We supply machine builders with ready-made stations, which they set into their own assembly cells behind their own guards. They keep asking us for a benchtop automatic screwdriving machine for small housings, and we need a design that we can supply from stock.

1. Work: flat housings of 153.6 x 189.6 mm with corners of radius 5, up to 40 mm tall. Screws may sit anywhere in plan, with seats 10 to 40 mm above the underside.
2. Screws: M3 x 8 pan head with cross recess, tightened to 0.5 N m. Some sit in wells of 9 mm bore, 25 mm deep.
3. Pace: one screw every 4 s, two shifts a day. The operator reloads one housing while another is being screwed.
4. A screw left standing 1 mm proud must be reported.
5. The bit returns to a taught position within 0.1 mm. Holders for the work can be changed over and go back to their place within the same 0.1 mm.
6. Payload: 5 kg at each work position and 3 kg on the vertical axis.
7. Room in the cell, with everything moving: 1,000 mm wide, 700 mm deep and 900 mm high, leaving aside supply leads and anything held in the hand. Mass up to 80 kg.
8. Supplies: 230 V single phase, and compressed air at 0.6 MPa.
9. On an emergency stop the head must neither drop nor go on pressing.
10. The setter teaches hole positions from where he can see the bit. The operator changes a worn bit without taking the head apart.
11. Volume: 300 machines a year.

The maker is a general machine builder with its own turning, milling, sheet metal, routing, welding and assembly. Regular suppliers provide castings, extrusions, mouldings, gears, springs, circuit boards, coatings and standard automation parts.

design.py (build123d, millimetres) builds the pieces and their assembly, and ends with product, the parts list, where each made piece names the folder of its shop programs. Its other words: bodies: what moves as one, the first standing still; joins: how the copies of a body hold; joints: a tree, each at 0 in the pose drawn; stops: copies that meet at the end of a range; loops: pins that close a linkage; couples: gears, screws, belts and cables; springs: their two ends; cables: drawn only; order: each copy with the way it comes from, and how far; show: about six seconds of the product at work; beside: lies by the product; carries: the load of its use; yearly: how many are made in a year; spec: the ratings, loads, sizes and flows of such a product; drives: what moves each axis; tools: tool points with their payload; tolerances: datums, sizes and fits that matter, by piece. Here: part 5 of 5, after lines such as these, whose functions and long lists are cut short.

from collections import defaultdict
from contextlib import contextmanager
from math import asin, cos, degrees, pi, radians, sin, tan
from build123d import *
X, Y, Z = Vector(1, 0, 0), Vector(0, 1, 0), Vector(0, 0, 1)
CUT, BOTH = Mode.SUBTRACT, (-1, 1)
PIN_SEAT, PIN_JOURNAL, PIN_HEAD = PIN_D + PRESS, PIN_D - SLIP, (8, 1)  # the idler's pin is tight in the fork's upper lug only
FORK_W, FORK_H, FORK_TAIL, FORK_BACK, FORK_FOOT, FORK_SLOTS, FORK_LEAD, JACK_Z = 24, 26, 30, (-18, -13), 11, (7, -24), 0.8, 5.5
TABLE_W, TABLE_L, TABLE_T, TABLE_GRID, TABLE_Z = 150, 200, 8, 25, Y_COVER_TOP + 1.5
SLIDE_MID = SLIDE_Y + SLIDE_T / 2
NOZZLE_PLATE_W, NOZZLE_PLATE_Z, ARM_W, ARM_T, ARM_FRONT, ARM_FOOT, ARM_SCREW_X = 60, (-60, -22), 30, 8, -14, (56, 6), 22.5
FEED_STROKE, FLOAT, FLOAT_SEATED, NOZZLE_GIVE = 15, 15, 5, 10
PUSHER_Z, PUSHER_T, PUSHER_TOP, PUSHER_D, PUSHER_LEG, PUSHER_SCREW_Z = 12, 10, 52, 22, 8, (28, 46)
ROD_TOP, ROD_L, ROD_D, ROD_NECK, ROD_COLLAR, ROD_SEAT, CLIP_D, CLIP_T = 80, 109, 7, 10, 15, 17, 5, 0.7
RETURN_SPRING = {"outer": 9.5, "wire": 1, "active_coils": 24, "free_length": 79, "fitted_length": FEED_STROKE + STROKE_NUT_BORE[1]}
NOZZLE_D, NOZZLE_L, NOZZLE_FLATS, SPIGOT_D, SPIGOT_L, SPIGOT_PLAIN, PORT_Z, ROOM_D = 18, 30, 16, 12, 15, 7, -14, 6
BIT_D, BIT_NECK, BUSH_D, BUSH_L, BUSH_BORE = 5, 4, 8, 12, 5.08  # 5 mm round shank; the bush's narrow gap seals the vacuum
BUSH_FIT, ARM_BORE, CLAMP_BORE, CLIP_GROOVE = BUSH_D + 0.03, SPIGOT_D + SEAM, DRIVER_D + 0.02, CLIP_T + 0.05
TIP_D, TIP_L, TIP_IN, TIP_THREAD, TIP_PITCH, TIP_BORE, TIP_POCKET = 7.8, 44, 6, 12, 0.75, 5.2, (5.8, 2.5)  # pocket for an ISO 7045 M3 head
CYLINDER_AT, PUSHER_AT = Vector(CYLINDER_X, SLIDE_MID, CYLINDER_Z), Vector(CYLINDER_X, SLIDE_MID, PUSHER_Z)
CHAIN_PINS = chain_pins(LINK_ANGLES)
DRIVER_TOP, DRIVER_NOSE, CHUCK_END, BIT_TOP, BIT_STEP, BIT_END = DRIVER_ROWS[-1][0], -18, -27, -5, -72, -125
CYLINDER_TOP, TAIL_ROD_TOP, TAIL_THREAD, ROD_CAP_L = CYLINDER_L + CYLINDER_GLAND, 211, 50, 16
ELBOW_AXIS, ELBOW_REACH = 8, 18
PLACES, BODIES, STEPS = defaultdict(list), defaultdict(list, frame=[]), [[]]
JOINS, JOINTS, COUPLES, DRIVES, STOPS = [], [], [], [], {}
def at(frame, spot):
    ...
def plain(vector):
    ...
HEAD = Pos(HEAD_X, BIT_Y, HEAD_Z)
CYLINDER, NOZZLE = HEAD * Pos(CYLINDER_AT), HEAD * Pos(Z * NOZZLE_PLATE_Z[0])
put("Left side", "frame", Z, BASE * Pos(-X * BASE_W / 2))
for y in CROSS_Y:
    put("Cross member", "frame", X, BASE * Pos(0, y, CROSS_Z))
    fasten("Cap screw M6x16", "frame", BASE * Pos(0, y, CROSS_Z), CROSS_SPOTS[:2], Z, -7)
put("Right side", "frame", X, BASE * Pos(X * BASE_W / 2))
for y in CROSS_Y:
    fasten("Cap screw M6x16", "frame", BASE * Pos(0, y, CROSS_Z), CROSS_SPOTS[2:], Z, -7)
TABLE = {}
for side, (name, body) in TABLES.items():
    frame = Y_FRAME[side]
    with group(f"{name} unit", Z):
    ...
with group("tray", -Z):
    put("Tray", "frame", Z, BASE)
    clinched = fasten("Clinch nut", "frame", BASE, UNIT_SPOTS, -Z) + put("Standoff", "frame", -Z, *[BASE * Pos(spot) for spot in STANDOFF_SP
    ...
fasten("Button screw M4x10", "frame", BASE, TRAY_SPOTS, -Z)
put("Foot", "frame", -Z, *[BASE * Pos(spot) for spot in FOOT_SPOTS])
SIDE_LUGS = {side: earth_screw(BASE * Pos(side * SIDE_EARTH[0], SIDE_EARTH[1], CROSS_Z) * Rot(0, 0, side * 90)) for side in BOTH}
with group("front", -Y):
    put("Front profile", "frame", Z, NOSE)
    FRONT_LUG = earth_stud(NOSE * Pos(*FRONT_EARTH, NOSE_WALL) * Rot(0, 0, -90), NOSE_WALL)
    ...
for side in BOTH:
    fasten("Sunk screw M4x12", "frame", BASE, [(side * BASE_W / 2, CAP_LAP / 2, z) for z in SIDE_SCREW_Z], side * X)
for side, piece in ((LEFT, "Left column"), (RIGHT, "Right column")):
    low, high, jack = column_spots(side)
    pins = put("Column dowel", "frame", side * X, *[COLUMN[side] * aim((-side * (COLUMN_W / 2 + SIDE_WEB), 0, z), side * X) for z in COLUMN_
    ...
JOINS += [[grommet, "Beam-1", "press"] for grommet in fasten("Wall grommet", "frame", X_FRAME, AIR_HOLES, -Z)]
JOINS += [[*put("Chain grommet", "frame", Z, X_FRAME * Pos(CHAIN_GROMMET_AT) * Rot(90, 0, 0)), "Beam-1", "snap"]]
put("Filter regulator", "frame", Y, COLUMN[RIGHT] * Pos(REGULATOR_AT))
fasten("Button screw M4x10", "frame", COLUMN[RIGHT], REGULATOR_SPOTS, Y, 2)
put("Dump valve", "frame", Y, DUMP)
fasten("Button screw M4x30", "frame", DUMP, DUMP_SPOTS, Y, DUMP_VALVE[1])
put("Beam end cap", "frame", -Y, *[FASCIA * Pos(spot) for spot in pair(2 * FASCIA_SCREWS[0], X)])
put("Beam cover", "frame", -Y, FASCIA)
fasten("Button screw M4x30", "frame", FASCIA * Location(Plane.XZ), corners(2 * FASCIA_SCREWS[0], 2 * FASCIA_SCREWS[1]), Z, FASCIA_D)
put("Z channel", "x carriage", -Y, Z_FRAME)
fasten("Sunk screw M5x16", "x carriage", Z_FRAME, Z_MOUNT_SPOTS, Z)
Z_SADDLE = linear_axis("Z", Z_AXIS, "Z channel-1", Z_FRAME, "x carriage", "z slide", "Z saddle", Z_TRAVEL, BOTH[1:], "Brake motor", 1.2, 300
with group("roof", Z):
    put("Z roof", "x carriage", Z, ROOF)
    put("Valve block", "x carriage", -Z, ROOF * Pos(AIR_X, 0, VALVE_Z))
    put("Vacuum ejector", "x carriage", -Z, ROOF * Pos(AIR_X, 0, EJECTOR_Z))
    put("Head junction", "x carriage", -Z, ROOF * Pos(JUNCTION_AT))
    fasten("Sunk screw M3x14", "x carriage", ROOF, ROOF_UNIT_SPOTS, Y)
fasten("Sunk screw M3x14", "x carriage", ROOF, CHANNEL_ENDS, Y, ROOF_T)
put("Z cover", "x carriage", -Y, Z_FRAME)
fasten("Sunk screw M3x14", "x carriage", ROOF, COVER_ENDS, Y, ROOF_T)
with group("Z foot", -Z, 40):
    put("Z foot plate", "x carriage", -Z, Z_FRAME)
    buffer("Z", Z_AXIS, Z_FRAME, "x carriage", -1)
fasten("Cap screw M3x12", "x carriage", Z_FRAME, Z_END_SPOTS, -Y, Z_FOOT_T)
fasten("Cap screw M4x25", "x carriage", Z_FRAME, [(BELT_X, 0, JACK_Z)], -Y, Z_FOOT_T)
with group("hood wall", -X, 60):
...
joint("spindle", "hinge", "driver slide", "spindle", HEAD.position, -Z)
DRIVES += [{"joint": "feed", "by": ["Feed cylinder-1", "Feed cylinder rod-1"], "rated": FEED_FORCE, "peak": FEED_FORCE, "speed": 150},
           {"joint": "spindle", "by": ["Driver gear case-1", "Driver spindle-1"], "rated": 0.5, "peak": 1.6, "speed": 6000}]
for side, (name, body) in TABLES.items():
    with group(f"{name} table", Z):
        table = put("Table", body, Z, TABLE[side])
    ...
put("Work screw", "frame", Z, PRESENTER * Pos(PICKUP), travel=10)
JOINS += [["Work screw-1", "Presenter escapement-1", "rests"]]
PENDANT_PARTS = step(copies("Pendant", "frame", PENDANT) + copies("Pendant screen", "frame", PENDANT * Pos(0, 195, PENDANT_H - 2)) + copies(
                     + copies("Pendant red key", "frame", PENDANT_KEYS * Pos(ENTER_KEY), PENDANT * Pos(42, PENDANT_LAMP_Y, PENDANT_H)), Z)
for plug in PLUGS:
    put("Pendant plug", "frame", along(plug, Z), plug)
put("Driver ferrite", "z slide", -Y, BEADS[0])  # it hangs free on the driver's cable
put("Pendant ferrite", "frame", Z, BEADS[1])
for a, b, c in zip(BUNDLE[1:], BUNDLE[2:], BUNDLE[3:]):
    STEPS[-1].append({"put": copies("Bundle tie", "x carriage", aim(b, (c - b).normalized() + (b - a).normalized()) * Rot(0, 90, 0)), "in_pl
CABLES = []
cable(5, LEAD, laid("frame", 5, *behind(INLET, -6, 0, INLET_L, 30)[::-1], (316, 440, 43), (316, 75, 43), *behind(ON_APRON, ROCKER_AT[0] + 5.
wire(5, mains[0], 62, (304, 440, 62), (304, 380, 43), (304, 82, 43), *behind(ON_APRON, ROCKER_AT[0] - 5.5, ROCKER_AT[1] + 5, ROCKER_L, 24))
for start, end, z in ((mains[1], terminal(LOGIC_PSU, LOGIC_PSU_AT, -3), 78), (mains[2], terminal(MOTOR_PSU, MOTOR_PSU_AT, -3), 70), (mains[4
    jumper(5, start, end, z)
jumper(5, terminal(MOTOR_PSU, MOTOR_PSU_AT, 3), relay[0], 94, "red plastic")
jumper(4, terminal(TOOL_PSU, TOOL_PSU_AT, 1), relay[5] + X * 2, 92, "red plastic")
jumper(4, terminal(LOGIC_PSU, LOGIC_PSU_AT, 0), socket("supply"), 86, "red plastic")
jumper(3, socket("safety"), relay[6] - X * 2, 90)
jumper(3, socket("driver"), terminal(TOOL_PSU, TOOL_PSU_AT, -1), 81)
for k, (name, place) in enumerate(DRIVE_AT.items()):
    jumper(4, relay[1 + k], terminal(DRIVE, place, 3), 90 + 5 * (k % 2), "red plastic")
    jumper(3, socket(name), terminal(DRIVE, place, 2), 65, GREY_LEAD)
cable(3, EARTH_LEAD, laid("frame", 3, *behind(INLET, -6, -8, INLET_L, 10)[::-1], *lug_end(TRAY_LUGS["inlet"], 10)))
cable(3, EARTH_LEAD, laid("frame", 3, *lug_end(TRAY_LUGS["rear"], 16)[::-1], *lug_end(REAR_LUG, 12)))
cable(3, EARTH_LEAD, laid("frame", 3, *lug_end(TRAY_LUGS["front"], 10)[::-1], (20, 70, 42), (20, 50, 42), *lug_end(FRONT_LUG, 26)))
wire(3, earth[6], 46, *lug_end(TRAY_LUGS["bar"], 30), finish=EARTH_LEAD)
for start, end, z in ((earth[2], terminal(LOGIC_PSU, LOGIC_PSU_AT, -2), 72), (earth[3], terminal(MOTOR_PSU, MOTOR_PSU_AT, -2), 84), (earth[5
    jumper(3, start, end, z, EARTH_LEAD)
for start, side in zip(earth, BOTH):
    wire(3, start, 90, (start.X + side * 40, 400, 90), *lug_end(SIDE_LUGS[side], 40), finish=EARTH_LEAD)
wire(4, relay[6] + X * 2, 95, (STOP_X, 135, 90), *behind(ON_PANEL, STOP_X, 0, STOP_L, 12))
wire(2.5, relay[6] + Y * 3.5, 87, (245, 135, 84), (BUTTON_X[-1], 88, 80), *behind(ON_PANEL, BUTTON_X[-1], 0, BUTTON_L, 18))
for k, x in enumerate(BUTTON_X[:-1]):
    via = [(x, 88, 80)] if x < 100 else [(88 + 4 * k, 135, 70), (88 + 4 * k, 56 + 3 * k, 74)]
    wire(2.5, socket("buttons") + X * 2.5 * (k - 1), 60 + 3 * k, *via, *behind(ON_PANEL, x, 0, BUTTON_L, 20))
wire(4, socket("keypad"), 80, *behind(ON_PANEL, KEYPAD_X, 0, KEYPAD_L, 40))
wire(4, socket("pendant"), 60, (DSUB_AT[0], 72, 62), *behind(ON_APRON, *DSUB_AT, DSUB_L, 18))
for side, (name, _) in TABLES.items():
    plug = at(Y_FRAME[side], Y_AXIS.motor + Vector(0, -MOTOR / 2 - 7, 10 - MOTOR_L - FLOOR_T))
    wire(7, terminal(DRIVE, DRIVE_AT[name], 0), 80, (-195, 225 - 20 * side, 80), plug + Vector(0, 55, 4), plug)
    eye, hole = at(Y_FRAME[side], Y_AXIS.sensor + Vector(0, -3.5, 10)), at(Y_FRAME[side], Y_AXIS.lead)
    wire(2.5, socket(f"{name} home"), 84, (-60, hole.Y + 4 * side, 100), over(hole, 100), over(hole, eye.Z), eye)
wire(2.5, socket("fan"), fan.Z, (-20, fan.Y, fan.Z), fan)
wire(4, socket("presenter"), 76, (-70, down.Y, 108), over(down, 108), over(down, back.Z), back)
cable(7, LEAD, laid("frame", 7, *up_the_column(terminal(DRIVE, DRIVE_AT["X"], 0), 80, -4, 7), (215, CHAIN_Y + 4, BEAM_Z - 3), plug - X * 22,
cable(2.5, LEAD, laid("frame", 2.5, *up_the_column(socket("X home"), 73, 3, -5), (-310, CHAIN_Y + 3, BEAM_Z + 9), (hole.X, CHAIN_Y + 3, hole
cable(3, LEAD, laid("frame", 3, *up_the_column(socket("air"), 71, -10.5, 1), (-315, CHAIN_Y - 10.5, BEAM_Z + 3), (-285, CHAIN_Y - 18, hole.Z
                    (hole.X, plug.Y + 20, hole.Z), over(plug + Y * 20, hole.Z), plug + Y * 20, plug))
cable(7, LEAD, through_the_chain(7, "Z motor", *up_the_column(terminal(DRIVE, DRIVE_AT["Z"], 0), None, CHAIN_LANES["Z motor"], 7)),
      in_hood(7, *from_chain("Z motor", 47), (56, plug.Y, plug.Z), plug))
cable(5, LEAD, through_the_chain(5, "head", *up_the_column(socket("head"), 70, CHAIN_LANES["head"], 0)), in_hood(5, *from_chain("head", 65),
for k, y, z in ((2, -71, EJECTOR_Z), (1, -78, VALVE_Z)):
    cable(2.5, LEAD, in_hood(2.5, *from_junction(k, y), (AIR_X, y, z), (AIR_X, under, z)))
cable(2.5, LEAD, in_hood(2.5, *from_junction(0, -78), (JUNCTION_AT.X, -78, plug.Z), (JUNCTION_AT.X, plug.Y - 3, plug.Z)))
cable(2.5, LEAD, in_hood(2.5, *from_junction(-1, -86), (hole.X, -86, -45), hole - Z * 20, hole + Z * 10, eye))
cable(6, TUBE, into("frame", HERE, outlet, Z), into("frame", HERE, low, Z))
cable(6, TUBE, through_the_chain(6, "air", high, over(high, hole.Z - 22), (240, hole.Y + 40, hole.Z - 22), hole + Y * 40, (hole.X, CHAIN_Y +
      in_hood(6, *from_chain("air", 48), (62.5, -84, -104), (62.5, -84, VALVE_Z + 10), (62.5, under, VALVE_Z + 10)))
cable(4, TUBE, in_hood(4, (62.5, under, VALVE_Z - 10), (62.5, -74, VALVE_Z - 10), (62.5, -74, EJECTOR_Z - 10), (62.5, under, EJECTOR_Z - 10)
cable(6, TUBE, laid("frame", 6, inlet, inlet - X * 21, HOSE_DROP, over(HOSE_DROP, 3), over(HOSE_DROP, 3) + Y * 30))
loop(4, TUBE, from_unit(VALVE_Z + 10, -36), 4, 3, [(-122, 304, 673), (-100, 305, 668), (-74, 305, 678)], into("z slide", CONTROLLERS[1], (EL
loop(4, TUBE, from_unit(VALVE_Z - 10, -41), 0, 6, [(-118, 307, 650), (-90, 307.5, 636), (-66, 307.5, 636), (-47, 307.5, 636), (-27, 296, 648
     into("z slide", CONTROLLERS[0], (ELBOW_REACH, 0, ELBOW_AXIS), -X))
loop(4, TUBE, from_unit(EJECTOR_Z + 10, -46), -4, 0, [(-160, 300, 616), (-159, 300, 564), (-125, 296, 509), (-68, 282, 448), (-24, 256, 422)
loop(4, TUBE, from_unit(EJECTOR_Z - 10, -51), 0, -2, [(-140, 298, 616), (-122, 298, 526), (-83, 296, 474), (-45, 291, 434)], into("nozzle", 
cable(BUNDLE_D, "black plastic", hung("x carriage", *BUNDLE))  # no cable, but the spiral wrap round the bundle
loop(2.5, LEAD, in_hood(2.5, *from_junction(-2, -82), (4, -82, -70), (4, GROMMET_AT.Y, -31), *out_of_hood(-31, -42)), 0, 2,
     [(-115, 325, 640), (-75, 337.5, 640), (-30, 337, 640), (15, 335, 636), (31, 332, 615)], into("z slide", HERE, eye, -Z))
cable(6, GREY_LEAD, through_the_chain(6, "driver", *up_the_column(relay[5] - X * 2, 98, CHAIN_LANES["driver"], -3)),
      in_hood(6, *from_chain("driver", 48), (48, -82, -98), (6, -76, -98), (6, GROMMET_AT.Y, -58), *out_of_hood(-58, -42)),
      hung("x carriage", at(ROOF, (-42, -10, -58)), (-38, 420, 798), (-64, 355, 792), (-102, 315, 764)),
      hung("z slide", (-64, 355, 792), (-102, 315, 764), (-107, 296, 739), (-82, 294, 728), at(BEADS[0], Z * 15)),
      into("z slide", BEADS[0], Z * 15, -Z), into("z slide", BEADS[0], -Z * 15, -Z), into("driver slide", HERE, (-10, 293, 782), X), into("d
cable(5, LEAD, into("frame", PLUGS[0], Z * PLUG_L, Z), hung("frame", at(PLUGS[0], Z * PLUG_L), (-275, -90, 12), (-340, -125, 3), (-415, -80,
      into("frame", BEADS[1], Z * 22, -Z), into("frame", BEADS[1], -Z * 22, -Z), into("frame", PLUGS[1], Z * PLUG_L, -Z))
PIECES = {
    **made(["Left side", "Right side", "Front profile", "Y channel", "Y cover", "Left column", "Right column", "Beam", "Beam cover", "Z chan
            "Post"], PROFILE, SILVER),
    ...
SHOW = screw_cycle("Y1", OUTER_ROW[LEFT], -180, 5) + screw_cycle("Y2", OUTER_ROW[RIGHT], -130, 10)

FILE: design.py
product = {
    "name": "Benchtop screwdriving robot with two tables",
    "yearly": 300,
    "pieces": PIECES,
    "bodies": BODIES,
    "joins": JOINS,
    "joints": JOINTS,
    "couples": COUPLES,
    "loops": [{"between": [LINKS[-1], "x carriage"], "at": plain(CHAIN_PINS[-1]), "axis": [0, 1, 0]}],
    "drives": DRIVES,
    "stops": [*STOPS.values(),
              {"joint": "feed", "at": 0, "between": ["Feed cylinder rod-1", "Feed cylinder-1"]},
              {"joint": "feed", "at": FEED_STROKE, "between": ["Stroke nut-1", "Feed cylinder-1"]},
              {"joint": "float", "at": 0, "between": ["Push bracket-1", "E-clip-1"]},
              {"joint": "float", "at": FLOAT, "between": ["Push bracket-1", "Spring rod-1"]},
              {"joint": "nozzle", "at": 0, "between": ["Nozzle slide-1", "Shoulder screw-1"]},
              {"joint": "nozzle", "at": NOZZLE_GIVE, "between": ["Nozzle slide-1", "Driver slide-1"]}],
    "springs": [{"copy": "Float spring-1", "from": ["driver slide", plain(at(HEAD, PUSHER_AT + Z * PUSHER_T))], "to": ["feed rod", plain(at(ROD, -Z * ROD_SEAT))]},
                {"copy": "Nozzle spring-1", "from": ["nozzle", plain(at(HEAD, (0, SLIDE_MID, NOZZLE_PLATE_Z[1])))], "to": ["driver slide", plain(at(HEAD, Y * SLIDE_MID))]},
                {"copy": "Return spring-1", "from": ["z slide", plain(at(CYLINDER, Z * CYLINDER_TOP))],
                 "to": ["feed rod", plain(at(CYLINDER, Z * (CYLINDER_TOP + RETURN_SPRING["fitted_length"])))]}],
    "tools": [{"on": "Bit-1", "at": plain(at(HEAD, Z * BIT_END)), "payload_kg": 3},
              *[{"on": f"Table-{k + 1}", "at": plain(at(TABLE[side], Z * TABLE_T)), "payload_kg": 5} for k, side in enumerate(BOTH)]],
    "tolerances": {"Guide bush": {"features": [{"at": [BUSH_FIT / 2, 0, BUSH_L / 2], "size": "js7"}]},
                   "Nozzle body": {"features": [{"at": [0, 0, SPIGOT_L - BUSH_L / 2], "size": "js7"}]},
                   "Idler pin": {"features": [{"at": [PIN_SEAT / 2, 0, FORK_H - 2], "size": "js6"}]}},
    "carries": [{"on": [f"Fixture nest-{k}"], "newtons": 50} for k in (1, 2)],
    "cables": CABLES,
    "beside": PENDANT_PARTS + ["Pendant plug-2", "Pendant ferrite-1"],
    "order": STEPS[0],
    "show": SHOW,
    "spec": {"grams": 69600, "volts": 230, "watts": 560,
             # The nozzle sucks: its 0.8 bar is below the room's pressure
             "flows": [{"of": "air", "bar": 0.8, "in": plain(at(NOZZLE, Z * (TIP_IN - NOZZLE_L - TIP_L + 1))), "out": plain(at(VACUUM_ELBOW, (ELBOW_REACH - 1, 0, ELBOW_AXIS)))}]},
}
